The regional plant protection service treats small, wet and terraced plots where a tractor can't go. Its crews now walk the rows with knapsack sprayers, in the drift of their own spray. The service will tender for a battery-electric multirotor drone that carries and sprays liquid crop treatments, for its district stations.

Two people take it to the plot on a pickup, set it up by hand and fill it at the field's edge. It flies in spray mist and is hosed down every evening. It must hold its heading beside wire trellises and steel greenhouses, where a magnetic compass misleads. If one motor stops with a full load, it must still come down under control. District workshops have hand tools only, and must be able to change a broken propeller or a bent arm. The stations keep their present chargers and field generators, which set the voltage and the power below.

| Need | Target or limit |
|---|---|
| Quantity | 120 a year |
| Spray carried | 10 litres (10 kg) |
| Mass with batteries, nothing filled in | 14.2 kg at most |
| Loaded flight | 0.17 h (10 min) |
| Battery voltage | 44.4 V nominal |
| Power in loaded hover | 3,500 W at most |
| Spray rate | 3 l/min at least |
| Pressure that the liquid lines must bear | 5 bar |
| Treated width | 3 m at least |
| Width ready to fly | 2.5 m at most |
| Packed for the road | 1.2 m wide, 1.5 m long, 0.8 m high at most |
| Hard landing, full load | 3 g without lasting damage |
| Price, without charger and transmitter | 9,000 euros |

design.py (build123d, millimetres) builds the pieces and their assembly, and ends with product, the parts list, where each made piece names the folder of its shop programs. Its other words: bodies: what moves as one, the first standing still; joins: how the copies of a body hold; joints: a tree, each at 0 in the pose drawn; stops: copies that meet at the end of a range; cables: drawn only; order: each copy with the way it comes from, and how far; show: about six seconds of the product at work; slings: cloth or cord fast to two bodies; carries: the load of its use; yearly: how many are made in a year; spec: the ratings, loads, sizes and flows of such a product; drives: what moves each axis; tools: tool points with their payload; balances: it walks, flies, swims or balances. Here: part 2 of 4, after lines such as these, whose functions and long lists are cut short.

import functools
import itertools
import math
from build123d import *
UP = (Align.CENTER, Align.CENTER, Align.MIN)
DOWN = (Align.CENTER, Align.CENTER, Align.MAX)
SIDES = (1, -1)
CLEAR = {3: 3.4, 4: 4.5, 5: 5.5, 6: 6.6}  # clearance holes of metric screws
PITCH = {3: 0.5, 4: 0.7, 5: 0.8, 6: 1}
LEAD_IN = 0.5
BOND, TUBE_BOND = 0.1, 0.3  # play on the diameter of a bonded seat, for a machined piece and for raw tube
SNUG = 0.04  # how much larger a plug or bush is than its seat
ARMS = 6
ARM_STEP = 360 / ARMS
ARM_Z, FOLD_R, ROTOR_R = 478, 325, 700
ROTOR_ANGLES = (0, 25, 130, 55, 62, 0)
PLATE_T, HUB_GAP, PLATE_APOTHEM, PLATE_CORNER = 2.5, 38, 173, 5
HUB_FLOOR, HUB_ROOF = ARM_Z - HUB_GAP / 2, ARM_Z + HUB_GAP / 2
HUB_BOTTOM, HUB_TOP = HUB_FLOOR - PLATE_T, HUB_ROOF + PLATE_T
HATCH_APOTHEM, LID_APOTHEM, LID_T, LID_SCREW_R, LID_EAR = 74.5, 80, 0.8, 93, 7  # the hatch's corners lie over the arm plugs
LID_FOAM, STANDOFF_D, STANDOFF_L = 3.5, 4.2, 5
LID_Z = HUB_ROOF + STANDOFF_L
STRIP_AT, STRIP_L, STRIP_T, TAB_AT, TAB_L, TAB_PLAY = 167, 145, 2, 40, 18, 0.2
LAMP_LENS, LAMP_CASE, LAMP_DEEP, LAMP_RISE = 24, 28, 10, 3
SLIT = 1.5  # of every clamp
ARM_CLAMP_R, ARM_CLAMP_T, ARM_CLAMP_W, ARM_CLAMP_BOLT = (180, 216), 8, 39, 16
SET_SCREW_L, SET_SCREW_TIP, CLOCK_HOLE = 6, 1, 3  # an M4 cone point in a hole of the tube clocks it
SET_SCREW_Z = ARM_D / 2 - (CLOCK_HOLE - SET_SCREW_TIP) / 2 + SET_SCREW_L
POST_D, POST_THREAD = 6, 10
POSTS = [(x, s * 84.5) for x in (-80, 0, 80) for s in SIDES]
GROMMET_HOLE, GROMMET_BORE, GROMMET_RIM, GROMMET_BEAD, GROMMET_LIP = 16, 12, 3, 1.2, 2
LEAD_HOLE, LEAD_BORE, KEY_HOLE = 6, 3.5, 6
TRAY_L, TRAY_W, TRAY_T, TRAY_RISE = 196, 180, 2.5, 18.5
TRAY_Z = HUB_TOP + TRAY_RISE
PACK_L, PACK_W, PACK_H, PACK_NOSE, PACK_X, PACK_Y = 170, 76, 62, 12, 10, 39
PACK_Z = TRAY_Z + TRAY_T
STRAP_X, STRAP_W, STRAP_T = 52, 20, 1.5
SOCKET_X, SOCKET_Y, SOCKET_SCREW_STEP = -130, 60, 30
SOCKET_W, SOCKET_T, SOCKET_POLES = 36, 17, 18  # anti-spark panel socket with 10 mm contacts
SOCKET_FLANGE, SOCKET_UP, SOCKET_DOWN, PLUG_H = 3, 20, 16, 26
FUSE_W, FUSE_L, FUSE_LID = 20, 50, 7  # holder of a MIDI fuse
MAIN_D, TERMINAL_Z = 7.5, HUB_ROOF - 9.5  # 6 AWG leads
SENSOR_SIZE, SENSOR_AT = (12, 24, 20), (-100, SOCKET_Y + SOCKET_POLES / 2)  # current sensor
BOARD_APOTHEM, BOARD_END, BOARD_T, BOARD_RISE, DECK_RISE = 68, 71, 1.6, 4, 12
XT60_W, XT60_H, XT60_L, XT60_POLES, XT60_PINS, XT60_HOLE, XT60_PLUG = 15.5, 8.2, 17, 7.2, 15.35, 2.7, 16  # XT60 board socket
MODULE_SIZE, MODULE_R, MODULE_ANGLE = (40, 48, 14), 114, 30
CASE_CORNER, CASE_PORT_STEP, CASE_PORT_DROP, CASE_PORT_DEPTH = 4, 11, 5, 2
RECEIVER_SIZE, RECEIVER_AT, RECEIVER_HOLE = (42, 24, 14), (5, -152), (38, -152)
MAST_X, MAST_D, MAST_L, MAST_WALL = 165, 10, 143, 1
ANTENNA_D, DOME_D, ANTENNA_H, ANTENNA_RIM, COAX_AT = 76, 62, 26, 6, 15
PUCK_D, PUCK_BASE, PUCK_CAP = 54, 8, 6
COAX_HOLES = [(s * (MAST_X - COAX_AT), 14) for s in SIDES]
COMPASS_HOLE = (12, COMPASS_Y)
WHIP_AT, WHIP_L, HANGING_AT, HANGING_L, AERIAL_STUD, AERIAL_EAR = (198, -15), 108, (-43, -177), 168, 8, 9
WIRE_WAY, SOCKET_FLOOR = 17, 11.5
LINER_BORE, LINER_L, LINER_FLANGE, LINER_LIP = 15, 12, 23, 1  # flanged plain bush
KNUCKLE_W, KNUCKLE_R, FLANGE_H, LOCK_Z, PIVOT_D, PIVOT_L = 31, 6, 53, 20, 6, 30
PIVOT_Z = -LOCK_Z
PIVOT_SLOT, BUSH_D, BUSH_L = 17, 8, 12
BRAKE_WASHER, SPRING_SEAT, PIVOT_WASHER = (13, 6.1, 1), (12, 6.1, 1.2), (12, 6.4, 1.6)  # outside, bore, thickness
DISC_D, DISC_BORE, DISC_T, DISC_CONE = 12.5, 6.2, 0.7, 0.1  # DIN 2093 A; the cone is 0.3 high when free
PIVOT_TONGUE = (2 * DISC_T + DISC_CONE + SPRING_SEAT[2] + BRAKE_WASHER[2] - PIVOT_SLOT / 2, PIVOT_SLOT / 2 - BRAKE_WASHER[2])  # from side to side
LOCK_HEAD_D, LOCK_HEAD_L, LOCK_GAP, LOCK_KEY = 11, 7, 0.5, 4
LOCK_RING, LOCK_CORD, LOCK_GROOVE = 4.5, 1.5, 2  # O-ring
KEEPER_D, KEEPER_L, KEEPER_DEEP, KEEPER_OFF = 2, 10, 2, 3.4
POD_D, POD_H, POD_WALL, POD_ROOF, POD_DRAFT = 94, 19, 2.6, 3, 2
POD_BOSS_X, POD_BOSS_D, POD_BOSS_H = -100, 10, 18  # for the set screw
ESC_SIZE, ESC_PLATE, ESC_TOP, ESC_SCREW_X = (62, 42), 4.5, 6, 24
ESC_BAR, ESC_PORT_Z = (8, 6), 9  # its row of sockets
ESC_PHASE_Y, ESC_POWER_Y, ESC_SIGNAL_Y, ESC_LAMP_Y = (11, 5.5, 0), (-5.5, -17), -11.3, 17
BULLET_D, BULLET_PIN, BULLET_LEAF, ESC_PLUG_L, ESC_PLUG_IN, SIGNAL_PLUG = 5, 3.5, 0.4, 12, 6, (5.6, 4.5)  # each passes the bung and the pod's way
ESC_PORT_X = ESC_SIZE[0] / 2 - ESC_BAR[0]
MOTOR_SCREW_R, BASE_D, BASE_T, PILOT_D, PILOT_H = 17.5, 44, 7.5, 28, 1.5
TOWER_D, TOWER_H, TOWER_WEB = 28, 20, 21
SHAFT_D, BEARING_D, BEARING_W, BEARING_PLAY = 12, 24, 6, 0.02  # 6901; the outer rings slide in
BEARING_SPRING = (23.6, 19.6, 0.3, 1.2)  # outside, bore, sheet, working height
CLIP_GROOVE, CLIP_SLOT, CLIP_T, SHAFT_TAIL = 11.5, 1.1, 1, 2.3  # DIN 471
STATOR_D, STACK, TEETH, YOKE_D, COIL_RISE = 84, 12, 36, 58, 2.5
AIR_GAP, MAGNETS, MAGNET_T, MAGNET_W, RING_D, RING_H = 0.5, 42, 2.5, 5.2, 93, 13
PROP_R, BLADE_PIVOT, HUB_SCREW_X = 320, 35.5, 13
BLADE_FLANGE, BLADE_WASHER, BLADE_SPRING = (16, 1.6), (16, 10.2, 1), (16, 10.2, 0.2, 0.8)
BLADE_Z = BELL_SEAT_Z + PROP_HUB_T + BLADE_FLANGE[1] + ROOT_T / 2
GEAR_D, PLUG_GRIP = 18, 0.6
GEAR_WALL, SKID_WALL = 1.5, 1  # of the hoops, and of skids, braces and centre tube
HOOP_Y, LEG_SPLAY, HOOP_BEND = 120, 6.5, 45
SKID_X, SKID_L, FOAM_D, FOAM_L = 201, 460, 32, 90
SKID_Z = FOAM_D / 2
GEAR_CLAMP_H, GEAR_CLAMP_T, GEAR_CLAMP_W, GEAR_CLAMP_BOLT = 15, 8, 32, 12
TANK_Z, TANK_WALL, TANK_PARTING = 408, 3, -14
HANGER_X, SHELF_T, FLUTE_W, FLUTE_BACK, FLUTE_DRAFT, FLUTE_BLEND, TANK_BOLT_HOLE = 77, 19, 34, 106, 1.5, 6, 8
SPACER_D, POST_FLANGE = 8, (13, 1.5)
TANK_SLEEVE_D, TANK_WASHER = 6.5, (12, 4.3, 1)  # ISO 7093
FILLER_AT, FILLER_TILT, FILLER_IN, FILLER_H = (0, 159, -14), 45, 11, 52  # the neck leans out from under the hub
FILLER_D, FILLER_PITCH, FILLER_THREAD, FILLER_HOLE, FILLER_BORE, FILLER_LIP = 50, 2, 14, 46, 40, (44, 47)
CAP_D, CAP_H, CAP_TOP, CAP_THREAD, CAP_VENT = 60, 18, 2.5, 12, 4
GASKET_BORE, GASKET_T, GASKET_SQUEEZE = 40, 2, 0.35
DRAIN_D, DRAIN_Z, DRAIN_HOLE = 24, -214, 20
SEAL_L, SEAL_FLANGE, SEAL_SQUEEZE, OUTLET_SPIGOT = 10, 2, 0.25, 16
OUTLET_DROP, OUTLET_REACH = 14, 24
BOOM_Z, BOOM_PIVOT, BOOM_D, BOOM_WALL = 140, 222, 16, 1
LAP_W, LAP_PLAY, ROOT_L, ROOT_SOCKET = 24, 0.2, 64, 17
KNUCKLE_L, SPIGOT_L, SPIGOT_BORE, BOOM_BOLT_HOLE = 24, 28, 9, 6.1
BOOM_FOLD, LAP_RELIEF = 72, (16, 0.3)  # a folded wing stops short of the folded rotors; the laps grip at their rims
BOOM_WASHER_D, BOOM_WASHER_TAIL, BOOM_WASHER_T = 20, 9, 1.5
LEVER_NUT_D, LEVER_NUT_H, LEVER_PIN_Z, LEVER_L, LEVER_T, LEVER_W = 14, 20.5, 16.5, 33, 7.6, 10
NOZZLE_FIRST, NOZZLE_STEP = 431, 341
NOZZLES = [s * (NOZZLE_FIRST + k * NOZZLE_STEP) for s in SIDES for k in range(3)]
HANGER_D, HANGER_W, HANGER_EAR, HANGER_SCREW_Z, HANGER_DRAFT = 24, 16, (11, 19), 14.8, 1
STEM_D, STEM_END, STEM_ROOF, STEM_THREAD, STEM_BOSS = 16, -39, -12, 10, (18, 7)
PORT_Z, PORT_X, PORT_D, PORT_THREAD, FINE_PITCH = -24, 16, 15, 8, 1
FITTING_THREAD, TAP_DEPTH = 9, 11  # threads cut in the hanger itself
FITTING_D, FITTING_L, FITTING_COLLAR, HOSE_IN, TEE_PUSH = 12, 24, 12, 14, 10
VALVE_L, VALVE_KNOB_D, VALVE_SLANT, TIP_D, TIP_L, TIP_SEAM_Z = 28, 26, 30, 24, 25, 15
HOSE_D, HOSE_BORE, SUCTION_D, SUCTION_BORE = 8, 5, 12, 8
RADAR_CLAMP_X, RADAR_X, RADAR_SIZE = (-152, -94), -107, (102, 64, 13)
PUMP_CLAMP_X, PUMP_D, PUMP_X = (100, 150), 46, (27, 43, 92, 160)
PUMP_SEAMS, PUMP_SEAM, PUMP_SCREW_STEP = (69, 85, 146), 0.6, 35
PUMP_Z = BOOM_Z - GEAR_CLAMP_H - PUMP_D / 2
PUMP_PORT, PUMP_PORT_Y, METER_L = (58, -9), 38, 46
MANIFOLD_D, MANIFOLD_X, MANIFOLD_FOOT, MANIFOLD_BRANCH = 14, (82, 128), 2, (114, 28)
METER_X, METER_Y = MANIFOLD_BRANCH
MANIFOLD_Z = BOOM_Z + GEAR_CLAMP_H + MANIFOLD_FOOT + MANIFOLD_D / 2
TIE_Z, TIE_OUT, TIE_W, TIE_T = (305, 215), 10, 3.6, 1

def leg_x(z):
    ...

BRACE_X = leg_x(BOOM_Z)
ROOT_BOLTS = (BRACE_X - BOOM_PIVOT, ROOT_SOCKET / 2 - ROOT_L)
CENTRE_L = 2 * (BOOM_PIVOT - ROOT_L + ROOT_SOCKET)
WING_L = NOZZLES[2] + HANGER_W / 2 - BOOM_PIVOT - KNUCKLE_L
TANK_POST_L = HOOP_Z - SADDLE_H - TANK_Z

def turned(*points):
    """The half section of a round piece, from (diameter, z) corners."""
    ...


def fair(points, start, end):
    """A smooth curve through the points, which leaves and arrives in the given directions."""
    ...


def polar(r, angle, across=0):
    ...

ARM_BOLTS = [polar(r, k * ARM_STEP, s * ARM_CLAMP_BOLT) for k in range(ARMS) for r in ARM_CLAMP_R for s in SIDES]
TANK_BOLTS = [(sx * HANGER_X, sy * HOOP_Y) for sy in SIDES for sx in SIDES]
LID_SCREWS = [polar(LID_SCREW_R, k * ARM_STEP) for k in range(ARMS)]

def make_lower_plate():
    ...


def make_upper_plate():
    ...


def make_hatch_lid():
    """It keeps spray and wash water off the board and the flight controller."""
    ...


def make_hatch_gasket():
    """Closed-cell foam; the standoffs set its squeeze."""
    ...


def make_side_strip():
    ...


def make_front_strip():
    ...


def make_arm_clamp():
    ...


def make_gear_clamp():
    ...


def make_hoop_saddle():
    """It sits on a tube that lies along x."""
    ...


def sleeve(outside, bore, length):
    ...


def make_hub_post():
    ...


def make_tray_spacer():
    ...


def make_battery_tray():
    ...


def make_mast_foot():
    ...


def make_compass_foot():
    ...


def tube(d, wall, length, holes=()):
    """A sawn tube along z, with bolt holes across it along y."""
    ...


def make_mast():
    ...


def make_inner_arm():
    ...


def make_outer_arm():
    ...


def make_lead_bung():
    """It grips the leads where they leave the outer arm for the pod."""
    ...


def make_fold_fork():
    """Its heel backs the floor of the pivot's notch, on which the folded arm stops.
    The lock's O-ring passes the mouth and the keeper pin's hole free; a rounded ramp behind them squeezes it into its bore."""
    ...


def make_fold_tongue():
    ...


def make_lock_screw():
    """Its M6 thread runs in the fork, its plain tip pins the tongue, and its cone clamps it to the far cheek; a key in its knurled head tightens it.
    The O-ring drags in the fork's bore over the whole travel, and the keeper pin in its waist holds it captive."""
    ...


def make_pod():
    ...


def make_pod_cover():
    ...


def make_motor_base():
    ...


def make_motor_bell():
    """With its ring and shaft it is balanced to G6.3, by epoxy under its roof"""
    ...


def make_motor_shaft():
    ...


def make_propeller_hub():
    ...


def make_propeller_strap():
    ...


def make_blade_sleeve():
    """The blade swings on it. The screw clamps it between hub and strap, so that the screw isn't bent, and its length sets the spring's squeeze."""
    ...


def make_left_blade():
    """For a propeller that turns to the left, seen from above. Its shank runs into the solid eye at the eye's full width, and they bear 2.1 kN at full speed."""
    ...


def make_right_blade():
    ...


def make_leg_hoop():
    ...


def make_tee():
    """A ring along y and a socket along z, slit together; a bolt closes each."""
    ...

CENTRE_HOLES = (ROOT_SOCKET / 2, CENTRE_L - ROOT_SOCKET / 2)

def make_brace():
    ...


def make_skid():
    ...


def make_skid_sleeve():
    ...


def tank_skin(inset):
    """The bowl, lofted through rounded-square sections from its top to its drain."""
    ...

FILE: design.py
def tank_flutes(grow):
    """Four flutes under the shelves by which the tank hangs."""
    long, high = 80, 190
    with BuildPart() as flute:
        with BuildSketch(Plane.XY.offset(grow - SHELF_T)):
            RectangleRounded(FLUTE_W + 2 * grow, long + 2 * grow, FLUTE_W / 2 - 3 + grow)
        extrude(amount=-high, taper=-FLUTE_DRAFT)
        fillet(flute.edges().group_by(Axis.Z)[-1], 4 + grow)
    return [flute.part.moved(Pos(sx * HANGER_X, sy * (FLUTE_BACK + long / 2))) for sx in SIDES for sy in SIDES]


FILLER = Pos(FILLER_AT) * Rot(-FILLER_TILT, 0, 0)


@functools.cache
def tank_body(inset=0):
    """The closed tank; with the wall as inset, the room inside it."""
    with BuildPart() as body:
        add(tank_skin(inset))
        add(tank_flutes(inset), mode=Mode.SUBTRACT)
        bowl = body.faces().sort_by(SortBy.AREA)[-1]
        fillet([e for e in bowl.edges() if abs(e.center().Y) > FLUTE_BACK - FLUTE_W / 2 and abs(abs(e.center().X) - HANGER_X) < FLUTE_W + 4 and e.center().Z < -SHELF_T / 2], FLUTE_BLEND - inset)
        with Locations(*TANK_BOLTS):
            Cylinder(TANK_BOLT_HOLE / 2 + inset, 3 * SHELF_T, mode=Mode.SUBTRACT)
        with Locations((0, 0, DRAIN_Z + inset)):
            Cylinder(DRAIN_D / 2 - inset, DRAIN_D, align=UP)
    return body.part


def make_tank():
    with BuildPart() as tank:
        add(tank_body())
        add(tank_body(TANK_WALL), mode=Mode.SUBTRACT)
        with Locations(FILLER):
            Cylinder(FILLER_HOLE / 2, 3 * FILLER_IN, mode=Mode.SUBTRACT)
        with Locations((0, 0, DRAIN_Z)):
            Cylinder(DRAIN_HOLE / 2, 2 * SEAL_L, align=UP, mode=Mode.SUBTRACT)
    return tank.part


def make_filler_neck():
    """Welded into the tank's rear shoulder; its lip is narrow, so that a hand can squeeze the gasket."""
    (mouth, lip), shank, start = FILLER_LIP, FILLER_HOLE - BOND, FILLER_H - FILLER_THREAD
    with BuildPart() as neck:
        revolve(turned((FILLER_BORE, -FILLER_IN), (shank - 2 * LEAD_IN, -FILLER_IN), (shank, LEAD_IN - FILLER_IN), (shank, start), (FILLER_D, start), (FILLER_D, FILLER_H - (FILLER_D - lip) / 2),
                       (lip, FILLER_H), (mouth, FILLER_H), (FILLER_BORE, FILLER_H - (mouth - FILLER_BORE) / 2)), Axis.Z)  # M50 x 2
    return neck.part


def make_tank_cap():
    roof, relief = CAP_H - CAP_TOP, FILLER_D + 0.5
    with BuildPart() as cap:
        revolve(turned((FILLER_D, 0), (CAP_D, 0), (CAP_D, CAP_H - 2), (CAP_D - 4, CAP_H), (CAP_VENT, CAP_H), (CAP_VENT, roof), (relief, roof), (relief, CAP_THREAD), (FILLER_D, CAP_THREAD)), Axis.Z)  # M50 x 2, knurled
    return cap.part


def make_cap_gasket():
    return sleeve(FILLER_D, GASKET_BORE, GASKET_T)


def make_tank_spacer():
    """It takes the screw's pull through the tank's shelf."""
    return sleeve(TANK_SLEEVE_D, CLEAR[4], SHELF_T)


def make_tank_post():
    flange, lip = POST_FLANGE
    with BuildPart() as post:
        revolve(turned((4, 0), (flange, 0), (flange, lip), (SPACER_D, lip), (SPACER_D, TANK_POST_L), (4, TANK_POST_L)), Axis.Z)  # M4, knurled
    return post.part


# ---------------------------------------------------------------- boom
def make_boom_root():
    """The pivot stands on z; the centre tube enters from -x and the brace crosses along y."""
    shoulder = LAP_W / 2 + LAP_PLAY
    with BuildPart() as root:
        with BuildSketch():
            Circle(LAP_W / 2)
            Rectangle(ROOT_L, LAP_W, align=(Align.MAX, Align.CENTER))
        extrude(amount=-LAP_W / 2)
        with Locations((-shoulder, 0)):
            Box(ROOT_L - shoulder, LAP_W, LAP_W / 2, align=(Align.MAX, Align.CENTER, Align.MIN))
        with Locations(Plane((-ROOT_L, 0, 0), z_dir=(-1, 0, 0))):
            CounterSinkHole((GEAR_D + TUBE_BOND) / 2, (GEAR_D + TUBE_BOND) / 2 + LEAD_IN, ROOT_SOCKET, 90)
        with Locations(Pos(ROOT_BOLTS[0], 0) * Rot(90, 0, 0)):
            Cylinder((GEAR_D + TUBE_BOND) / 2, LAP_W, mode=Mode.SUBTRACT)
        with Locations(*[(x, 0) for x in ROOT_BOLTS]):
            Hole(CLEAR[3] / 2)
        Cylinder(LAP_RELIEF[0] / 2, LAP_RELIEF[1], align=DOWN, mode=Mode.SUBTRACT)
        Hole(6 / 2)  # M6
    return root.part


def make_boom_washer():
    """The root's bolt holds its tail, so that the turning knuckle can't undo the lever nut."""
    with BuildPart() as washer:
        with BuildSketch() as outline:
            Circle(BOOM_WASHER_D / 2)
            SlotCenterPoint((ROOT_BOLTS[0] / 2, 0), (0, 0), BOOM_WASHER_TAIL)
            fillet([v for v in outline.vertices() if -BOOM_WASHER_D / 2 < v.X < 0], 3)
            Circle(CLEAR[6] / 2, mode=Mode.SUBTRACT)
            with Locations((ROOT_BOLTS[0], 0)):
                Circle(CLEAR[3] / 2, mode=Mode.SUBTRACT)
        extrude(amount=BOOM_WASHER_T)
    return washer.part


def make_left_knuckle():
    half, spigot = LAP_W / 2, BOOM_D - 2 * BOOM_WALL - TUBE_BOND
    with BuildPart() as knuckle:
        with BuildSketch():
            Circle(LAP_W / 2)
            Polygon((0, -half), (KNUCKLE_L, -half), (KNUCKLE_L, half), polar(half, 180 - BOOM_FOLD, -half), polar(half, 180 - BOOM_FOLD), align=None)  # the slanted side stops the folded boom
            Rectangle(half, half, align=Align.MAX)  # the heel stops the open boom
        extrude(amount=half, both=True)
        with Locations((half + LAP_PLAY, 0)):
            Box(2 * LAP_W, 2 * LAP_W, half, align=(Align.MAX, Align.CENTER, Align.MAX), mode=Mode.SUBTRACT)
        with BuildSketch(Plane.YZ.offset(KNUCKLE_L)):
            Circle(spigot / 2)
            Circle(SPIGOT_BORE / 2, mode=Mode.SUBTRACT)
        extrude(amount=SPIGOT_L)
        chamfer(knuckle.edges().group_by(Axis.X)[-1].sort_by(SortBy.LENGTH)[-1], LEAD_IN)
        Hole(BOOM_BOLT_HOLE / 2)
    return knuckle.part


def make_right_knuckle():
    """Both wings fold forward, toward their feed hoses, and the wind of flight presses them on their heels."""
    with BuildPart() as knuckle:
        add(make_left_knuckle().mirror(Plane.XZ))
    return knuckle.part


def make_centre_tube():
    return tube(GEAR_D, SKID_WALL, CENTRE_L, CENTRE_HOLES)


def make_boom_wing():
    return tube(BOOM_D, BOOM_WALL, WING_L)


def hanger_blank():
    """The nozzle hanger before it is cored: a slit ring round the boom, a stem and two hose ports."""
    with BuildPart() as hanger:
        with BuildSketch(Plane.YZ):
            Circle(HANGER_D / 2)
            RectangleRounded(*HANGER_EAR, 1, align=(Align.CENTER, Align.MIN))
        extrude(amount=HANGER_W / 2, both=True, taper=HANGER_DRAFT)
        with Locations((0, 0, STEM_END)):
            Cylinder(STEM_D / 2 - 0.1, -STEM_END - BOOM_D / 4, align=UP)
            Cylinder(STEM_BOSS[0] / 2, STEM_BOSS[1], align=UP)
        with BuildSketch(Plane.YZ):
            with Locations((0, PORT_Z)):
                Circle(PORT_D / 2)
        extrude(amount=PORT_X, both=True, taper=HANGER_DRAFT)
        with Locations(Rot(0, 90, 0)):
            Cylinder(BOOM_D / 2, 2 * HANGER_W, mode=Mode.SUBTRACT)
        with BuildSketch(Plane.YZ):
            Rectangle(SLIT, HANGER_D, align=(Align.CENTER, Align.MIN))
        extrude(amount=HANGER_W, both=True, taper=-HANGER_DRAFT, mode=Mode.SUBTRACT)
    return hanger.part


HANGER_MOUTHS = [((0, 0, STEM_END), (0, 0, 1), STEM_THREAD), *[((s * PORT_X, 0, PORT_Z), (-s, 0, 0), PORT_THREAD) for s in SIDES]]


def make_nozzle_hanger():
    """One piece all round the liquid: the O-rings of the fittings seal on its own flat faces."""
    with BuildPart() as hanger:
        add(hanger_blank())
        for (at, inward, d), deep in zip(HANGER_MOUTHS, (STEM_ROOF - STEM_END, PORT_X, PORT_X)):
            with Locations(Plane(at, z_dir=inward)):
                Cylinder((d - FINE_PITCH) / 2, deep, align=UP, mode=Mode.SUBTRACT)
                Cylinder(d / 2, TAP_DEPTH, align=UP, mode=Mode.SUBTRACT)  # M10 x 1 and M8 x 1
        with Locations(Pos(0, 0, HANGER_SCREW_Z) * Rot(90, 0, 0)):
            Cylinder(CLEAR[3] / 2, HANGER_D, mode=Mode.SUBTRACT)
    return hanger.part


# ---------------------------------------------------------------- standard parts
SOCKET_AF = {3: 2.5, 4: 3, 5: 4, 6: 5}


def screw(d, length, head, key, depth):
    tip = 0.72 * PITCH[d]
    with BuildPart() as part:
        revolve(turned((0, -length), (d - 2 * tip, -length), (d, tip - length), (d, 0), *head, (0, head[-1][1])), Axis.Z)
        with BuildSketch(Plane.XY.offset(head[-1][1])):
            RegularPolygon(key / 2, 6, major_radius=False)
        extrude(amount=-depth, mode=Mode.SUBTRACT)
    return part.part


@functools.cache
def make_cap_screw(d, length):
    head = {3: 5.5, 4: 7, 5: 8.5, 6: 10}[d]
    return screw(d, length, [(head, 0), (head, 0.9 * d), (0.9 * head, d)], SOCKET_AF[d], 0.55 * d)


@functools.cache
def make_button_screw(d, length):
    head, high = min(1.9 * d, 10.5), 0.55 * d
    return screw(d, length, [(head, 0), (head, 0.15 * high), (0.88 * head, 0.5 * high), (0.5 * head, high)], {3: 2, 4: 2.5, 5: 3, 6: 4}[d], 0.6 * high)


def nut(d, flats, high, collar=0):
    with BuildPart() as part:
        with BuildSketch():
            RegularPolygon(flats / 2, 6, major_radius=False)
        extrude(amount=high)
        if collar:
            with Locations((0, 0, high)):
                Cone(0.47 * flats, 0.4 * flats, collar, align=UP)
        Hole(d / 2)
    return part.part


@functools.cache
def make_lock_nut(d):
    return nut(d, *{3: (5.5, 2.4, 1.6), 4: (7, 3.2, 1.8), 5: (8, 4.7, 1.5)}[d])


def make_pivot_screw():
    with BuildPart() as part:
        revolve(turned((0, -9.5), (4, -9.5), (5, -9), (5, -2.4), (3.86, -2.4), (3.86, 0), (PIVOT_D, 0), (PIVOT_D, PIVOT_L), (10, PIVOT_L), (10, PIVOT_L + 4.1), (9.2, PIVOT_L + 4.5), (0, PIVOT_L + 4.5)), Axis.Z)
        with BuildSketch(Plane.XY.offset(PIVOT_L + 4.5)):
            RegularPolygon(3 / 2, 6, major_radius=False)
        extrude(amount=-2.4, mode=Mode.SUBTRACT)
    return part.part


def make_set_screw():
    with BuildPart() as part:
        revolve(turned((0, -SET_SCREW_L), (SET_SCREW_TIP, -SET_SCREW_L), (4, (4 - SET_SCREW_TIP) / 2 - SET_SCREW_L), (4, 0), (0, 0)), Axis.Z)
        with BuildSketch():
            RegularPolygon(1, 6, major_radius=False)
        extrude(amount=-2, mode=Mode.SUBTRACT)
    return part.part


def make_keeper_pin():
    with BuildPart() as pin:
        Cylinder(KEEPER_D / 2, KEEPER_L)
        chamfer(pin.edges().filter_by(GeomType.CIRCLE), 0.45, 0.2)
        Cylinder(0.3 * KEEPER_D, KEEPER_L, mode=Mode.SUBTRACT)
        with Locations((0, -KEEPER_D / 2)):
            Box(0.24, KEEPER_D, KEEPER_L, mode=Mode.SUBTRACT)
    return pin.part


def make_fold_spring():
    """A disc spring, as it is squeezed."""
    with BuildPart() as disc:
        revolve(turned((DISC_D, 0), (DISC_D, DISC_T), (DISC_BORE, DISC_T + DISC_CONE), (DISC_BORE, DISC_CONE)), Axis.Z)
    return disc.part


def wave_washer(outside, bore, sheet, high):
    """Three waves, at the working height."""
    wave = (high - sheet) / 2
    rims = [Edge.make_spline([(*polar(d / 2, a), wave + wave * math.cos(math.radians(3 * a))) for a in range(0, 360, 10)], periodic=True) for d in (bore, outside)]
    with BuildPart() as washer:
        extrude(Face.make_surface_from_curves(*rims), amount=sheet, dir=(0, 0, 1))
    return washer.part


def make_circlip():
    inner, lug, back, wide, gap, hole = CLIP_GROOVE / 2, 3.3, 1.8, 3.4, 3.3, 1.7
    across = (gap + wide) / 2
    with BuildPart() as ring:
        with BuildSketch():
            with Locations((0, 0.2 * back)):
                Circle(inner + 0.8 * back)
            with Locations((-across, -0.6 * inner), (across, -0.6 * inner)):
                Rectangle(wide, inner + lug, align=(Align.CENTER, Align.MAX))
            Circle(inner + lug, mode=Mode.INTERSECT)
            Circle(inner, mode=Mode.SUBTRACT)
            Rectangle(gap, inner + 2 * lug, align=(Align.CENTER, Align.MAX), mode=Mode.SUBTRACT)
            down = math.sqrt((inner + lug - hole) ** 2 - across**2)
            with Locations((-across, -down), (across, -down)):
                Circle(hole / 2, mode=Mode.SUBTRACT)
        extrude(amount=CLIP_T)
    return ring.part


def make_led():
    with BuildPart() as led:
        Cylinder(2.9, 1, align=UP)
        Cylinder(2.5, 6.1, align=UP)
        with Locations((0, 0, 6.1)):
            Sphere(2.5)
        with Locations((1.25, 0), (-1.25, 0)):
            Box(0.5, 0.5, 4, align=DOWN)
    return led.part


def make_grommet(hole, bore, panel):
    rim, bead = hole + GROMMET_RIM, hole + GROMMET_BEAD
    with BuildPart() as grommet:
        revolve(turned((bore, -GROMMET_LIP), (hole - 1, -GROMMET_LIP), (bead, -LEAD_IN), (bead, 0), (hole, 0), (hole, panel), (rim, panel), (rim, panel + GROMMET_LIP), (bore, panel + GROMMET_LIP)), Axis.Z)
    return grommet.part


def make_lock_ring():
    with BuildPart() as ring:
        Torus((LOCK_RING + LOCK_CORD) / 2, LOCK_CORD / 2)
    return ring.part


def make_lead_liner():
    body, end = WIRE_WAY + SNUG, LINER_LIP - LINER_L
    with BuildPart() as bush:
        revolve(turned((LINER_BORE, end), (body - 2 * LEAD_IN, end), (body, end + 0.8), (body, 0), (LINER_FLANGE, 0), (LINER_FLANGE, LINER_LIP), (LINER_BORE, LINER_LIP)), Axis.Z)
    return bush.part


def make_outlet_seal():
    outside, bore = DRAIN_HOLE + 2 * SEAL_SQUEEZE, OUTLET_SPIGOT - 2 * SEAL_SQUEEZE
    with BuildPart() as seal:
        revolve(turned((bore, 0), (DRAIN_D, 0), (DRAIN_D, SEAL_FLANGE), (outside, SEAL_FLANGE), (outside, SEAL_L + SEAL_FLANGE - 1), (outside - 2, SEAL_L + SEAL_FLANGE), (bore, SEAL_L + SEAL_FLANGE)), Axis.Z)
    return seal.part


def make_vent_valve():
    """A duckbill: air comes in, and no spray goes out."""
    neck = CAP_VENT + 0.3
    with BuildPart() as valve:
        revolve(turned((0, -CAP_TOP - 6), (1.5, -CAP_TOP - 6), (CAP_VENT - 0.5, -CAP_TOP - 2), (CAP_VENT + 1.2, -CAP_TOP - 0.5), (CAP_VENT + 1.2, -CAP_TOP), (neck, -CAP_TOP), (neck, 0),
                       (2 * CAP_VENT, 0), (2 * CAP_VENT, 1), (1.6, 1), (1.6, -CAP_TOP - 1), (0, -CAP_TOP - 5)), Axis.Z)
    return valve.part


def tube_plug(d, wall):
    bore = d - 2 * wall
    with BuildPart() as plug:
        revolve(turned((0, 2), (d - 2, 2), (d, 1), (d, 0), (bore + PLUG_GRIP, 0), (bore + PLUG_GRIP, -8), (bore - 1, -10), (bore - 5, -10), (bore - 5, 0), (0, 0)), Axis.Z)
    return plug.part


def make_cable_tie():
    """Round a leg and the leads beside it."""
    with BuildPart() as tie:
        with BuildSketch():
            with Locations((TIE_OUT / 2 - 1, 0)):
                SlotCenterToCenter(TIE_OUT - 2, GEAR_D + 2 * TIE_T)
                SlotCenterToCenter(TIE_OUT - 2, GEAR_D, mode=Mode.SUBTRACT)
            with Locations((TIE_OUT / 2, GEAR_D / 2)):
                Rectangle(6, 4, align=(Align.CENTER, Align.MIN))
        extrude(amount=TIE_W / 2, both=True)
    return tie.part


def tie_outline(wide, high, corner, drop, grow):
    with BuildSketch() as outline:
        Circle(GEAR_D / 2 + grow)
        with Locations((0, -drop)):
            RectangleRounded(wide + 2 * grow, high + 2 * grow, corner + grow)
        make_hull()
    return outline.sketch


def unit_tie(*unit):
    """Round the centre tube, which lies along x, and the unit that hangs under it."""
    with BuildPart() as tie:
        with BuildSketch(Plane.YZ):
            add(tie_outline(*unit, TIE_T))
            with Locations((0, GEAR_D / 2)):
                Rectangle(6, 4, align=(Align.CENTER, Align.MIN))
            add(tie_outline(*unit, 0), mode=Mode.SUBTRACT)
        extrude(amount=TIE_W / 2, both=True)
    return tie.part


# ---------------------------------------------------------------- bought units
def make_stator():
    with BuildPart() as stator:
        with BuildSketch(Plane.XY.offset(BASE_T)):
            Circle(YOKE_D / 2)
            Circle(TOWER_D / 2, mode=Mode.SUBTRACT)
            with PolarLocations((YOKE_D + TOWER_D) / 4, 8, 22.5):
                Circle(4.5, mode=Mode.SUBTRACT)
        extrude(amount=STACK)
        with BuildSketch(Plane.XY.offset(BASE_T)):
            with PolarLocations(STATOR_D / 2, TEETH):
                Rectangle(4, 5.6)
            Circle(STATOR_D / 2, mode=Mode.INTERSECT)
        extrude(amount=STACK)  # the teeth's shoes
        with BuildSketch(Plane.XY.offset(BASE_T - COIL_RISE)):
            with PolarLocations(YOKE_D / 2 - 1, TEETH):
                Polygon((0, -2.2), (12.5, -3.1), (12.5, 3.1), (0, 2.2), align=None)
        extrude(amount=STACK + 2 * COIL_RISE)  # the coils
    return stator.part


def make_magnet_ring():
    face = STATOR_D / 2 + AIR_GAP
    with BuildPart() as ring:
        with BuildSketch():
            Circle(RING_D / 2)
            Circle(face + MAGNET_T, mode=Mode.SUBTRACT)
            with PolarLocations(face, MAGNETS):
                Rectangle(MAGNET_T + 0.5, MAGNET_W, align=(Align.MIN, Align.CENTER))
        extrude(amount=RING_H)
    return ring.part


def make_speed_controller():
    """Its sockets all face the arm from its far end, so that the cover swings down on the leads like a lid."""
    with BuildPart() as esc:
        with BuildSketch():
            RectangleRounded(ESC_SIZE[0] - 2, ESC_SIZE[1] - 4, 3)
        extrude(amount=ESC_PLATE)  # heat spreader
        with BuildSketch(Plane.XY.offset(ESC_PLATE)):
            RectangleRounded(*ESC_SIZE, 4)
        extrude(amount=ESC_TOP + ESC_BAR[1] - ESC_PLATE)
        with Locations((ESC_PORT_X, 0, ESC_TOP)):
            Box(*ESC_SIZE, ESC_BAR[1], align=(Align.MAX, Align.CENTER, Align.MIN), mode=Mode.SUBTRACT)
        with BuildSketch(Plane.YZ.offset(ESC_PORT_X)):
            with Locations(*[(y, ESC_PORT_Z) for y in ESC_PHASE_Y + ESC_POWER_Y]):
                Circle(BULLET_PIN / 2)
            with Locations((ESC_SIGNAL_Y, ESC_PORT_Z), (ESC_LAMP_Y, ESC_PORT_Z)):
                Rectangle(*(size - 1.5 for size in SIGNAL_PLUG))
        extrude(amount=ESC_PLUG_IN, mode=Mode.SUBTRACT)
        with Locations((ESC_SCREW_X, 0), (-ESC_SCREW_X, 0)):
            Cylinder(3 / 2, ESC_PLATE, align=UP, mode=Mode.SUBTRACT)
    return esc.part


def make_bullet_plug():
    """Its pin is hollow and slit into four leaves, which spring in the socket."""
    with BuildPart() as plug:
        Cylinder((BULLET_PIN + SNUG) / 2, ESC_PLUG_IN - LEAD_IN, align=UP)
        Hole(BULLET_PIN / 2 - BULLET_LEAF)
        with PolarLocations(0, 2, angular_range=180):
            Box(BULLET_D, BULLET_LEAF, ESC_PLUG_IN, align=UP, mode=Mode.SUBTRACT)
        Cylinder(BULLET_D / 2, ESC_PLUG_L, align=DOWN)
    return plug.part


def make_signal_plug():
    with BuildPart() as plug:
        Box(ESC_PLUG_L, *SIGNAL_PLUG, align=(Align.MAX, Align.CENTER, Align.CENTER))
        Box(ESC_PLUG_IN - LEAD_IN, *(size - 1.5 + SNUG for size in SIGNAL_PLUG), align=(Align.MIN, Align.CENTER, Align.CENTER))
    return plug.part


def make_current_sensor():
    with BuildPart() as sensor:
        Box(*SENSOR_SIZE, align=DOWN)
        chamfer(sensor.edges().group_by(Axis.Z)[0], 1.5)
        with Locations(Pos(0, 0, TERMINAL_Z - HUB_ROOF) * Rot(0, 90, 0)):
            Cylinder(MAIN_D / 2 + 1, SENSOR_SIZE[0], mode=Mode.SUBTRACT)
    return sensor.part


def case(long, wide, high, ports=(0, 0)):
    """A cased module with rows of sockets along its sides and ends."""
    with BuildPart() as box:
        with BuildSketch():
            RectangleRounded(long, wide, CASE_CORNER)
        extrude(amount=high)
        chamfer(box.edges().group_by(Axis.Z)[-1], 1.5)
        if all(ports):
            with Locations((0, 0, high - CASE_PORT_DROP)):
                with GridLocations(CASE_PORT_STEP, wide, ports[0], 2):
                    Box(8, 2 * CASE_PORT_DEPTH, 4, mode=Mode.SUBTRACT)
                with GridLocations(long, CASE_PORT_STEP, 2, ports[1]):
                    Box(2 * CASE_PORT_DEPTH, 8, 4, mode=Mode.SUBTRACT)
    return box.part


def make_status_lamp():
    with BuildPart() as lamp:
        Box(LAMP_CASE, LAMP_CASE, LAMP_DEEP, align=DOWN)
        with BuildSketch():
            RectangleRounded(LAMP_LENS, LAMP_LENS, 2.5)
        extrude(amount=STRIP_T + 1.5)
    return lamp.part


def make_arm_socket():
    with BuildPart() as socket:
        Box(XT60_L, XT60_W, XT60_H, align=(Align.MAX, Align.CENTER, Align.MIN))
        with Locations((0, 0, XT60_H / 2)):
            Box(XT60_L, XT60_W - 2, XT60_H - 2, mode=Mode.SUBTRACT)
    return socket.part


def make_arm_plug():
    with BuildPart() as plug:
        Box(XT60_PLUG, XT60_W, XT60_H, align=(Align.MIN, Align.CENTER, Align.MIN))
        chamfer(plug.edges().filter_by(Axis.X).group_by(Axis.Y)[0], 2)  # the key
        with Locations((0, 0, XT60_H / 2)):
            Box(XT60_L / 2, XT60_W - 2 + SNUG, XT60_H - 2 + SNUG, align=(Align.MAX, Align.CENTER, Align.CENTER))
    return plug.part


def make_battery_socket():
    with BuildPart() as socket:
        with BuildSketch():
            SlotCenterToCenter(SOCKET_SCREW_STEP, 9)
            RectangleRounded(SOCKET_T + 3, SOCKET_W + 3, 4)
            with Locations((SOCKET_SCREW_STEP / 2, 0), (-SOCKET_SCREW_STEP / 2, 0)):
                Circle(CLEAR[3] / 2, mode=Mode.SUBTRACT)
        extrude(amount=SOCKET_FLANGE)
        with BuildSketch(Plane.XY.offset(-SOCKET_DOWN)):
            RectangleRounded(SOCKET_T, SOCKET_W, 2.5)
        extrude(amount=SOCKET_DOWN + SOCKET_UP)
        with Locations((0, 0, SOCKET_UP)):
            Box(SOCKET_T - 3, SOCKET_W - 3, 10, align=DOWN, mode=Mode.SUBTRACT)
    return socket.part


def make_main_fuse():
    with BuildPart() as holder:
        with BuildSketch():
            SlotCenterToCenter(SOCKET_SCREW_STEP, 9)
            RectangleRounded(FUSE_W + 3, FUSE_L + 3, 4)
            with Locations((SOCKET_SCREW_STEP / 2, 0), (-SOCKET_SCREW_STEP / 2, 0)):
                Circle(CLEAR[3] / 2, mode=Mode.SUBTRACT)
        extrude(amount=SOCKET_FLANGE)
        with BuildSketch(Plane.XY.offset(-SOCKET_DOWN)):
            RectangleRounded(FUSE_W, FUSE_L, 2.5)
        extrude(amount=SOCKET_DOWN + FUSE_LID)
        chamfer(holder.edges().group_by(Axis.Z)[-1], 1)
    return holder.part

def make_battery_plug():
    with BuildPart() as plug:
        with BuildSketch():
            RectangleRounded(SOCKET_T + 1, SOCKET_W + 1, 3)
        extrude(amount=PLUG_H)
        chamfer(plug.edges().group_by(Axis.Z)[-1], 1.5)
        Box(SOCKET_T - 3 + SNUG, SOCKET_W - 3 + SNUG, 10, align=DOWN)
    return plug.part


def make_battery():
    with BuildPart() as pack:
        with BuildSketch(Plane.YZ.offset(-PACK_L / 2)):
            RectangleRounded(PACK_W, PACK_H, 3)
        extrude(amount=PACK_L)
        with BuildSketch(Plane.YZ.offset(-PACK_L / 2)):
            RectangleRounded(PACK_W, PACK_H, 3)
        with BuildSketch(Plane.YZ.offset(-PACK_L / 2 - PACK_NOSE)):
            RectangleRounded(PACK_W - 16, PACK_H - 20, 6)
        loft()  # the wrap closes over the leads
    return pack.part


def make_battery_strap():
    wide, high = 2 * PACK_Y + PACK_W, PACK_H + TRAY_T
    with BuildPart() as strap:
        with BuildSketch(Plane.YZ):
            with Locations((0, high / 2)):
                RectangleRounded(wide + 2 * STRAP_T, high + 2 * STRAP_T, 3 + STRAP_T)
                RectangleRounded(wide, high, 3, mode=Mode.SUBTRACT)
        extrude(amount=STRAP_W / 2, both=True)
        with Locations((0, 0, high + STRAP_T)):
            Box(STRAP_W, PACK_W, STRAP_T, align=UP)  # the lap of hook and loop
    return strap.part


def make_antenna():
    with BuildPart() as antenna:
        revolve(turned((0, 0), (ANTENNA_D - 4, 0), (ANTENNA_D, 2), (ANTENNA_D, ANTENNA_RIM), (0, ANTENNA_RIM)), Axis.Z)
        with Locations((0, 0, ANTENNA_RIM)):
            Cone(DOME_D / 2 + 3, DOME_D / 2 - 2, ANTENNA_H - ANTENNA_RIM, align=UP)
        fillet(antenna.edges().group_by(Axis.Z)[-1], 12)
        Cylinder(5 / 2, 8, align=DOWN)  # M5
        with Locations((-COAX_AT, 0)):
            Cylinder(3.5, 16, align=DOWN)  # SMA socket
    return antenna.part


def make_compass_base():
    with BuildPart() as base:
        revolve(turned((0, -6), (3, -6), (3, 0), (PUCK_D / 3, 0), (PUCK_D, PUCK_BASE - 1), (PUCK_D, PUCK_BASE), (0, PUCK_BASE)), Axis.Z)
    return base.part


def make_compass_cap():
    with BuildPart() as cap:
        with BuildSketch(Plane.XZ):
            with BuildLine():
                Polyline((0, PUCK_CAP), (0, 0), (PUCK_D / 2, 0), (PUCK_D / 2, 1.5))
                RadiusArc((PUCK_D / 2, 1.5), (0, PUCK_CAP), -1.6 * PUCK_D)
            make_face()
        revolve(axis=Axis.Z)
    return cap.part


def aerial(length):
    with BuildPart() as whip:
        revolve(turned((0, -AERIAL_STUD), (6, -AERIAL_STUD), (6, 0), (10, 0), (10, 0.35 * length), (7, 0.7 * length), (5.5, length - 1.5), (3, length), (0, length)), Axis.Z)
    return whip.part


def make_radar():
    with BuildPart() as radar:
        with BuildSketch():
            with Locations((RADAR_X, 0)):
                RectangleRounded(*RADAR_SIZE[:2], 6)
        extrude(amount=-RADAR_SIZE[2])
        chamfer(radar.edges().group_by(Axis.Z)[0], 3)
        with Locations(*[(x, s * GEAR_CLAMP_BOLT) for x in RADAR_CLAMP_X for s in SIDES]):
            Cylinder(3 / 2, 8, align=DOWN, mode=Mode.SUBTRACT)
    return radar.part


PUMP_BOLTS = [(x, s * GEAR_CLAMP_BOLT) for x in PUMP_CLAMP_X for s in SIDES]


def make_pump_motor():
    with BuildPart() as motor:
        with BuildSketch(Plane.YZ.offset(PUMP_X[2])):
            Circle(PUMP_D / 2 - 0.5)
        extrude(amount=PUMP_X[3] - PUMP_X[2])
        fillet(motor.edges().group_by(Axis.X)[-1], 7)
        with BuildSketch(Plane.YZ.offset(PUMP_SEAMS[2])):
            Circle(PUMP_D / 2)
            Circle(PUMP_D / 2 - 0.5 - PUMP_SEAM, mode=Mode.SUBTRACT)
        extrude(amount=PUMP_SEAM, mode=Mode.SUBTRACT)  # the end cap's seam
        with Locations(*[(x, 0, PUMP_D / 2) for x in PUMP_CLAMP_X]):
            Box(12, GEAR_CLAMP_W, PUMP_D / 3, align=DOWN)  # feet
        with Locations(*[(x, y, PUMP_D / 2) for x, y in PUMP_BOLTS]):
            Hole(3 / 2, 10)
        with Locations(Plane.YZ.offset(PUMP_X[2])):
            Cylinder(3.05, 62, align=UP, mode=Mode.SUBTRACT)
            with Locations((0, 0, 10)):
                Cylinder(11, 42, align=UP, mode=Mode.SUBTRACT)
    return motor.part


def make_pump_rotor():
    with BuildPart() as rotor:
        with Locations(Plane.YZ.offset(PUMP_X[2])):
            with Locations((0, 0, -14)):
                Cylinder(3, 75, align=UP)
            with Locations((0, 0, 10.2)):
                Cylinder(10.5, 41.6, align=UP)
            with Locations((1.5, 0, -14)):
                Cylinder(8, 7, align=UP)  # the eccentric with its ball bearing
    return rotor.part


def make_pump_head():
    x, z = PUMP_PORT
    with BuildPart() as head:
        with BuildSketch(Plane.YZ.offset(PUMP_X[1])):
            RectangleRounded(PUMP_D - 2, PUMP_D - 2, 7)
        extrude(amount=PUMP_X[2] - PUMP_X[1])
        with BuildSketch(*[Plane.YZ.offset(seam) for seam in PUMP_SEAMS[:2]]):
            Rectangle(PUMP_D, PUMP_D)
            RectangleRounded(PUMP_D - 2 - 2 * PUMP_SEAM, PUMP_D - 2 - 2 * PUMP_SEAM, 7 - PUMP_SEAM, mode=Mode.SUBTRACT)
        extrude(amount=PUMP_SEAM, mode=Mode.SUBTRACT)  # seams of the valve plate and the crank case
        with Locations(Plane.YZ.offset(PUMP_X[1])):
            with GridLocations(PUMP_SCREW_STEP, PUMP_SCREW_STEP, 2, 2):
                Cylinder(2.7, 2.4, align=DOWN)  # heads of the tie screws
        with BuildSketch(Plane.YZ.offset(PUMP_X[1])):
            with Locations((0, -2)):
                RectangleRounded(30, 30, 6)
        extrude(amount=PUMP_X[0] - PUMP_X[1], taper=14)  # the pressure switch
        with Locations(Pos(x, 0, z) * Rot(90, 0, 0)):
            Cylinder(9, 2 * PUMP_PORT_Y)
            Cylinder(HOSE_BORE / 2, 2 * PUMP_PORT_Y, mode=Mode.SUBTRACT)
        for s, d in zip(SIDES, (HOSE_D, SUCTION_D)):
            with Locations(Plane((x, s * PUMP_PORT_Y, z), z_dir=(0, s, 0))):
                Hole(d / 2, HOSE_IN)
        with Locations(Plane.YZ.offset(PUMP_X[2])):
            Hole(11, 18)  # crank room
    return head.part


def make_flow_meter():
    with BuildPart() as meter:
        revolve(turned((HOSE_BORE, -TEE_PUSH), (HOSE_D + SNUG, -TEE_PUSH), (HOSE_D + SNUG, 0), (15, 0), (15, 6), (26, 8), (26, 28), (15, 30), (15, METER_L),
                       (HOSE_D, METER_L), (HOSE_D, METER_L - HOSE_IN), (HOSE_BORE, METER_L - HOSE_IN)), Axis.Z)
    return meter.part


def make_manifold():
    left, right = MANIFOLD_X
    x, reach = MANIFOLD_BRANCH
    with BuildPart() as tee:
        with Locations((PUMP_CLAMP_X[0], 0, -MANIFOLD_D / 2 - MANIFOLD_FOOT)):
            Box(GEAR_CLAMP_T, GEAR_CLAMP_W, MANIFOLD_FOOT, align=UP)
            Box(GEAR_CLAMP_T, GEAR_CLAMP_T, 2 * MANIFOLD_FOOT + 1, align=UP)
            with Locations((0, GEAR_CLAMP_BOLT), (0, -GEAR_CLAMP_BOLT)):
                Hole(CLEAR[3] / 2)
        for d, mode in ((MANIFOLD_D, Mode.ADD), (HOSE_BORE, Mode.SUBTRACT)):
            with Locations(Plane.YZ.offset(left)):
                Cylinder(d / 2, right - left, align=UP, mode=mode)
            with Locations(Plane((x, 0, 0), z_dir=(0, 1, 0))):
                Cylinder(d / 2 - 0.3, reach, align=UP, mode=mode)
        with Locations(Plane((left, 0, 0), z_dir=(-1, 0, 0)), Plane((right, 0, 0), z_dir=(1, 0, 0)), Plane((x, reach, 0), z_dir=(0, 1, 0))):
            Hole(HOSE_D / 2, TEE_PUSH)
    return tee.part


def make_tank_outlet():
    barb = SEAL_L + SEAL_FLANGE
    with BuildPart() as elbow:
        revolve(turned((0, -OUTLET_DROP - 10), (16, -OUTLET_DROP - 10), (21, -OUTLET_DROP - 7), (21, -4), (DRAIN_D, -4), (DRAIN_D, 0), (OUTLET_SPIGOT, 0), (OUTLET_SPIGOT, barb),
                       (OUTLET_SPIGOT + 1.2, barb), (14, barb + 3), (14, 34), (0, 34)), Axis.Z)
        with Locations(Plane((0, 0, -OUTLET_DROP), z_dir=(0, -1, 0))):
            Cylinder(8.5, OUTLET_REACH, align=UP)
            Cylinder(SUCTION_BORE / 2, OUTLET_REACH, align=UP, mode=Mode.SUBTRACT)
            with Locations((0, 0, OUTLET_REACH)):
                Hole(SUCTION_D / 2, HOSE_IN)
        with Locations((0, 0, -OUTLET_DROP - 5)):
            Cylinder(5, OUTLET_DROP + 37, align=UP, mode=Mode.SUBTRACT)
        with Locations((0, 0, barb + 11)):
            with PolarLocations(6, 6):
                Box(6, 2.5, 15, mode=Mode.SUBTRACT)  # the strainer's windows
    return elbow.part


def make_hose_fitting():
    floor = FITTING_L + FITTING_COLLAR - HOSE_IN
    with BuildPart() as fitting:
        revolve(turned((HOSE_BORE, -FITTING_THREAD), (PORT_THREAD, -FITTING_THREAD), (PORT_THREAD, 0), (FITTING_D, 0), (FITTING_D, FITTING_L), (HOSE_D, FITTING_L), (HOSE_D, floor), (HOSE_BORE, floor)), Axis.Z)
    return fitting.part


def make_port_plug():
    with BuildPart() as plug:
        revolve(turned((0, -FITTING_THREAD), (PORT_THREAD, -FITTING_THREAD), (PORT_THREAD, 0), (FITTING_D, 0), (FITTING_D, 4), (FITTING_D - 2, 5), (0, 5)), Axis.Z)
        with BuildSketch(Plane.XY.offset(5)):
            RegularPolygon(2, 6, major_radius=False)
        extrude(amount=-3, mode=Mode.SUBTRACT)
    return plug.part


def make_drip_valve():
    branch = Plane((0, 0, -4), z_dir=(math.cos(math.radians(VALVE_SLANT)), 0, -math.sin(math.radians(VALVE_SLANT))))
    with BuildPart() as valve:
        with Locations(branch):
            Cylinder(7, 26, align=UP)
        with BuildSketch(branch.offset(23)):
            RegularPolygon(VALVE_KNOB_D / 2, 12)
        extrude(amount=20)
        chamfer(valve.faces().sort_by(Axis(branch.origin, branch.z_dir))[-1].edges(), 3)
        Box(STEM_D + 6, STEM_D + 6, STEM_D, align=UP, mode=Mode.SUBTRACT)
        revolve(turned((0, FITTING_THREAD), (STEM_THREAD, FITTING_THREAD), (STEM_THREAD, 0), (STEM_D, 0), (STEM_D, -VALVE_L - 8), (0, -VALVE_L - 8)), Axis.Z)
        Hole(HOSE_BORE / 2)
    return valve.part


def make_fan_tip():
    with BuildPart() as tip:
        with BuildSketch(Plane.XZ):
            with BuildLine():
                Polyline((4, -TIP_L), (0.6, -TIP_L), (0.6, 4 - TIP_L), (HOSE_BORE / 2, 7 - TIP_L), (HOSE_BORE / 2, -8), ((STEM_D - SNUG) / 2, -8), ((STEM_D - SNUG) / 2, 0), (TIP_D / 2 - 2, 0))
                Spline((TIP_D / 2 - 2, 0), (TIP_D / 2, -7), (TIP_D / 2 - 3, -16), (4, -TIP_L))
            make_face()
        revolve(axis=Axis.Z)
        with Locations((0, 0, -7)):
            with PolarLocations(TIP_D / 2 - 1, 2):
                Box(4, 3, 10)  # wings of the bayonet cap
        with Locations((0, 0, -TIP_SEAM_Z)):
            add(sleeve(TIP_D, TIP_D - 5.5, 0.6), mode=Mode.SUBTRACT)  # the seam of cap and tip
        with Locations((0, 0, -TIP_L)):
            Box(TIP_D, 1, 3, mode=Mode.SUBTRACT)  # the fan lies along the boom
    return tip.part


def make_lever_nut():
    with BuildPart() as body:
        Cylinder(LEVER_NUT_D / 2, LEVER_NUT_H, align=UP)
        chamfer(body.edges().group_by(Axis.Z)[-1], 1.5)
        Cylinder(6 / 2, 11.5, align=UP, mode=Mode.SUBTRACT)
        with Locations((0, 0, LEVER_PIN_Z - LEVER_T / 2 - 0.1)):
            Box(6.1, LEVER_NUT_D, LEVER_NUT_H, align=UP, mode=Mode.SUBTRACT)
        with Locations(Pos(0, 0, LEVER_PIN_Z) * Rot(0, 90, 0)):
            Cylinder(1.5, LEVER_W)
    return body.part


def make_flip_lever():
    with BuildPart() as lever:
        with BuildSketch(Plane.YZ):
            with Locations((0, LEVER_L / 4)):
                SlotCenterToCenter(LEVER_L / 2, LEVER_T, rotation=90)
            Circle(1.53, mode=Mode.SUBTRACT)
        extrude(amount=3, both=True)
        with BuildSketch(Plane.XY.offset(LEVER_NUT_D / 2 + 1.5)):
            RectangleRounded(LEVER_W, LEVER_T, 2)
        extrude(amount=LEVER_L - LEVER_NUT_D / 2 - 1.5)
        fillet(lever.edges().group_by(Axis.Z)[-1], 1.5)
    return lever.part


def hose(start, way_out, through, end, way_in, d=HOSE_D, bore=HOSE_BORE, pushed=(HOSE_IN, HOSE_IN)):
    """A hose between the mouths of two fittings, pushed straight into each."""
    a, b, u, v = Vector(start), Vector(end), Vector(way_out), Vector(way_in)
    with BuildPart() as piece:
        with BuildLine() as path:
            Line(a - u * pushed[0], a + u * 2)
            add(fair([a + u * 2, *through, b - v * 2], u, v))
            Line(b - v * 2, b + v * pushed[1])
        with BuildSketch(Plane(a - u * pushed[0], z_dir=u)):
            Circle(d / 2)
            Circle(bore / 2, mode=Mode.SUBTRACT)
        sweep(path=path.wire())
    return piece.part


MOUTH = PORT_X + FITTING_L + FITTING_COLLAR
HOSE_Z = BOOM_Z + PORT_Z
OUTLET_Z = TANK_Z + DRAIN_Z - SEAL_FLANGE
PUMP_PORT_Z = PUMP_Z + PUMP_PORT[1]


def make_suction_hose():
    return hose((0, -OUTLET_REACH, OUTLET_Z - OUTLET_DROP), (0, -1, 0), [(-2, -62, 166), (18, -86, 128), (50, -72, 97)], (PUMP_PORT[0], -PUMP_PORT_Y, PUMP_PORT_Z), (0, 1, 0), SUCTION_D, SUCTION_BORE)


def make_delivery_hose():
    return hose((PUMP_PORT[0], PUMP_PORT_Y, PUMP_PORT_Z), (0, 1, 0), [(62, 88, 98), (88, 124, 128), (111, 104, 160)], (METER_X, METER_Y + METER_L, MANIFOLD_Z), (0, -1, 0))


def make_right_feed():
    return hose((MANIFOLD_X[1], 0, MANIFOLD_Z), (1, 0, 0), [(182, -17, 158), (230, -26, 148), (300, -21, 138), (345, -8, 122)], (NOZZLE_FIRST - MOUTH, 0, HOSE_Z), (1, 0, 0), pushed=(TEE_PUSH, HOSE_IN))


def make_left_feed():
    return hose((MANIFOLD_X[0], 0, MANIFOLD_Z), (-1, 0, 0), [(0, 24, 170), (-115, 8, 177), (-182, -17, 159), (-230, -26, 148), (-300, -21, 138), (-345, -8, 122)], (MOUTH - NOZZLE_FIRST, 0, HOSE_Z), (-1, 0, 0), pushed=(TEE_PUSH, HOSE_IN))


def make_arched_hose():
    half = NOZZLE_STEP / 2 - MOUTH
    return hose((-half, 0, 0), (1, 0, 0), [(-70, -15, 11), (0, -18, 40), (70, -15, 11)], (half, 0, 0), (1, 0, 0))


def make_hanging_hose():
    half = NOZZLE_STEP / 2 - MOUTH
    return hose((-half, 0, 0), (1, 0, 0), [(0, -6, -13)], (half, 0, 0), (1, 0, 0))


# ---------------------------------------------------------------- places
SIX = range(ARMS)
FLIP, HALF_TURN = Rot(180, 0, 0), Rot(0, 0, 180)
ALONG_X, ALONG_Y = Rot(0, 90, 0), Rot(-90, 0, 0)  # each turns a piece's z that way
arms = [Pos(0, 0, ARM_Z) * Rot(0, 0, k * ARM_STEP) for k in SIX]
folds = [arm * Pos(FOLD_R, 0, 0) for arm in arms]
pivots = [fold * Pos(0, 0, PIVOT_Z) * ALONG_Y for fold in folds]
locks = [fold * HALF_TURN * Pos(0, KNUCKLE_W / 2 + LOCK_GAP, LOCK_Z) * ALONG_Y for fold in folds]
pods = [arm * Pos(ROTOR_R, 0, 0) for arm in arms]
motors = [pod * Pos(0, 0, POD_H) for pod in pods]
rotors = [motor * Rot(0, 0, ROTOR_ANGLES[k] - k * ARM_STEP) for k, motor in enumerate(motors)]
blades = [rotor * turn * Pos(BLADE_PIVOT, 0, BLADE_Z) for rotor in rotors for turn in (Pos(), HALF_TURN)]
strips = [Rot(0, 0, k * ARM_STEP) * Pos(0, STRIP_T / 2 - STRIP_AT, ARM_Z) * Rot(90, 0, 0) for k in SIX]
legs = [(sx, sy) for sy in SIDES for sx in SIDES]
tees = [Pos(sx * SKID_X, sy * HOOP_Y, SKID_Z) * Rot(0, -sx * LEG_SPLAY, 0) for sx, sy in legs]
tees += [Pos(sx * BRACE_X, sy * HOOP_Y, BOOM_Z) * Rot(0, -sx * LEG_SPLAY, 0) * Rot(sy * 90, 0, 0) for sx, sy in legs]
booms = [turn * Pos(BOOM_PIVOT, 0, BOOM_Z) for turn in (Pos(), HALF_TURN)]
nozzles = [Pos(x, 0, BOOM_Z) for x in NOZZLES]
valves = [nozzle * Pos(0, 0, STEM_END) * (HALF_TURN if k == 2 else Pos()) for k, nozzle in enumerate(nozzles)]
PORTS = [(k, s) for k in SIX for s in SIDES if k % 3 < 2 or s * NOZZLES[k] < 0]
ports = [nozzles[k] * Pos(s * PORT_X, 0, PORT_Z) * Rot(0, s * 90, 0) for k, s in PORTS]
filler = Pos(0, 0, TANK_Z) * FILLER
masts = [turn * Pos(MAST_X, 0, 0) for turn in (Pos(), HALF_TURN)]
modules = [Rot(0, 0, s * MODULE_ANGLE) * Pos(MODULE_R, 0, HUB_FLOOR) for s in SIDES]
ties = [Pos(s * leg_x(z), -HOOP_Y, z) * Rot(0, -s * LEG_SPLAY, 0) * Rot(0, 0, 45 - s * 45) for s in SIDES for z in TIE_Z]
HOSE_MIDDLES = [(NOZZLES[k] + NOZZLES[k + 1]) / 2 for k in (0, 3, 4, 1)]
LEAD_GROMMETS = [(*at, HUB_ROOF) for at in (*COAX_HOLES, COMPASS_HOLE)] + [(*RECEIVER_HOLE, HUB_BOTTOM)]
BRAKE_SIDES, SPRING_SIDE = (PIVOT_TONGUE[0] - BRAKE_WASHER[2], PIVOT_TONGUE[1]), PIVOT_TONGUE[0] - BRAKE_WASHER[2]

if __name__ == "__main__":
    arm_clamp, gear_clamp, hub_post, tray_spacer, side_strip = make_arm_clamp(), make_gear_clamp(), make_hub_post(), make_tray_spacer(), make_side_strip()
    inner_arm, outer_arm, fork, tongue, lock_screw, pivot_screw = make_inner_arm(), make_outer_arm(), make_fold_fork(), make_fold_tongue(), make_lock_screw(), make_pivot_screw()
    pod, cover, controller, led, base, stator = make_pod(), make_pod_cover(), make_speed_controller(), make_led(), make_motor_base(), make_stator()
    bell, magnets, shaft, circlip, prop_hub, prop_strap = make_motor_bell(), make_magnet_ring(), make_motor_shaft(), make_circlip(), make_propeller_hub(), make_propeller_strap()
    inner_ring, outer_ring, bush, blade_washer = sleeve(15.8, SHAFT_D, BEARING_W), sleeve(BEARING_D, 16.4, BEARING_W), sleeve(BUSH_D + SNUG, PIVOT_D + 0.05, BUSH_L), sleeve(*BLADE_WASHER)
    left_blade, right_blade, hoop, tee, brace, skid, foam = make_left_blade(), make_right_blade(), make_leg_hoop(), make_tee(), make_brace(), make_skid(), make_skid_sleeve()
    root, wing, hanger, valve, tip = make_boom_root(), make_boom_wing(), make_nozzle_hanger(), make_drip_valve(), make_fan_tip()
    fitting, collar, port_plug, arched, lever_nut, lever = make_hose_fitting(), sleeve(FITTING_D, HOSE_D, FITTING_COLLAR), make_port_plug(), make_arched_hose(), make_lever_nut(), make_flip_lever()
    foot, small_foot, mast, antenna, pack, strap = make_mast_foot(), make_compass_foot(), make_mast(), make_antenna(), make_battery(), make_battery_strap()
    socket, plug, arm_socket, arm_plug, grommet, tie = make_battery_socket(), make_battery_plug(), make_arm_socket(), make_arm_plug(), make_grommet(GROMMET_HOLE, GROMMET_BORE, PLATE_T), make_cable_tie()
    saddle, tank_spacer, tank_washer, skid_plug, wing_plug = make_hoop_saddle(), make_tank_spacer(), sleeve(*TANK_WASHER), tube_plug(GEAR_D, SKID_WALL), tube_plug(BOOM_D, BOOM_WALL)
    motor_grommet, liner, bung, lock_ring, tank_post = make_grommet(GROMMET_HOLE, GROMMET_BORE, POD_ROOF), make_lead_liner(), make_lead_bung(), make_lock_ring(), make_tank_post()
    brake_washer, spring_seat, pivot_washer, fold_spring, keeper_pin, set_screw = sleeve(*BRAKE_WASHER), sleeve(*SPRING_SEAT), sleeve(*PIVOT_WASHER), make_fold_spring(), make_keeper_pin(), make_set_screw()
    blade_sleeve, blade_spring, bearing_spring, bullet, signal_plug = make_blade_sleeve(), wave_washer(*BLADE_SPRING), wave_washer(*BEARING_SPRING), make_bullet_plug(), make_signal_plug()
    standoff, lead_grommet, boom_washer = sleeve(STANDOFF_D, 3, STANDOFF_L), make_grommet(LEAD_HOLE, LEAD_BORE, PLATE_T), make_boom_washer()
    board_spacer, deck_spacer, m3_nut, m5_nut, m6_nut = sleeve(POST_D, 3.2, BOARD_RISE), sleeve(POST_D, 3.2, DECK_RISE), make_lock_nut(3), make_lock_nut(5), nut(6, 10, 3)
    assembly = Compound(children=[
        Pos(0, 0, HUB_BOTTOM) * make_lower_plate(),  # Lower plate-1
        Pos(0, 0, HUB_ROOF) * make_upper_plate(),  # Upper plate-1
        strips[0] * make_front_strip(),  # Front strip-1
        *[at * side_strip for at in strips[1:]],  # Side strip
        *[at * Pos(r, 0, 0) * arm_clamp for at in arms for r in ARM_CLAMP_R],  # Arm clamp
        *[at * Pos(r, 0, SET_SCREW_Z) * set_screw for at in arms for r in (*ARM_CLAMP_R, ROTOR_R + POD_BOSS_X)],  # Set screw
        *[Pos(x, y, HUB_TOP) * make_cap_screw(3, 50) for x, y in ARM_BOLTS],  # Arm bolt
        *[Pos(x, y, HUB_BOTTOM) * FLIP * m3_nut for x, y in ARM_BOLTS],  # Arm nut
        *[Pos(x, y, HUB_FLOOR) * hub_post for x, y in POSTS],  # Hub post
        *[Pos(x, y, HUB_BOTTOM) * FLIP * make_button_screw(3, 10) for x, y in POSTS],  # Post screw
        *[Pos(x, y, HUB_ROOF) * standoff for x, y in LID_SCREWS],  # Lid standoff
        Pos(0, 0, LID_Z - LID_FOAM) * make_hatch_gasket(),  # Hatch gasket-1
        Pos(0, 0, LID_Z) * make_hatch_lid(),  # Hatch lid-1
        *[Pos(x, y, LID_Z + LID_T) * make_button_screw(3, 5) for x, y in LID_SCREWS],  # Lid screw
        *[Pos(x, y, HUB_TOP) * tray_spacer for x, y in POSTS],  # Tray spacer
        Pos(0, 0, TRAY_Z) * make_battery_tray(),  # Battery tray-1
        *[Pos(x, y, PACK_Z) * make_button_screw(3, 30) for x, y in POSTS],  # Tray screw
        *[Pos(PACK_X, s * PACK_Y, PACK_Z + PACK_H / 2) * pack for s in SIDES],  # Battery
        *[Pos(s * STRAP_X, 0, TRAY_Z) * strap for s in SIDES],  # Battery strap
        *[Pos(SOCKET_X, s * SOCKET_Y, HUB_TOP) * socket for s in SIDES],  # Battery socket
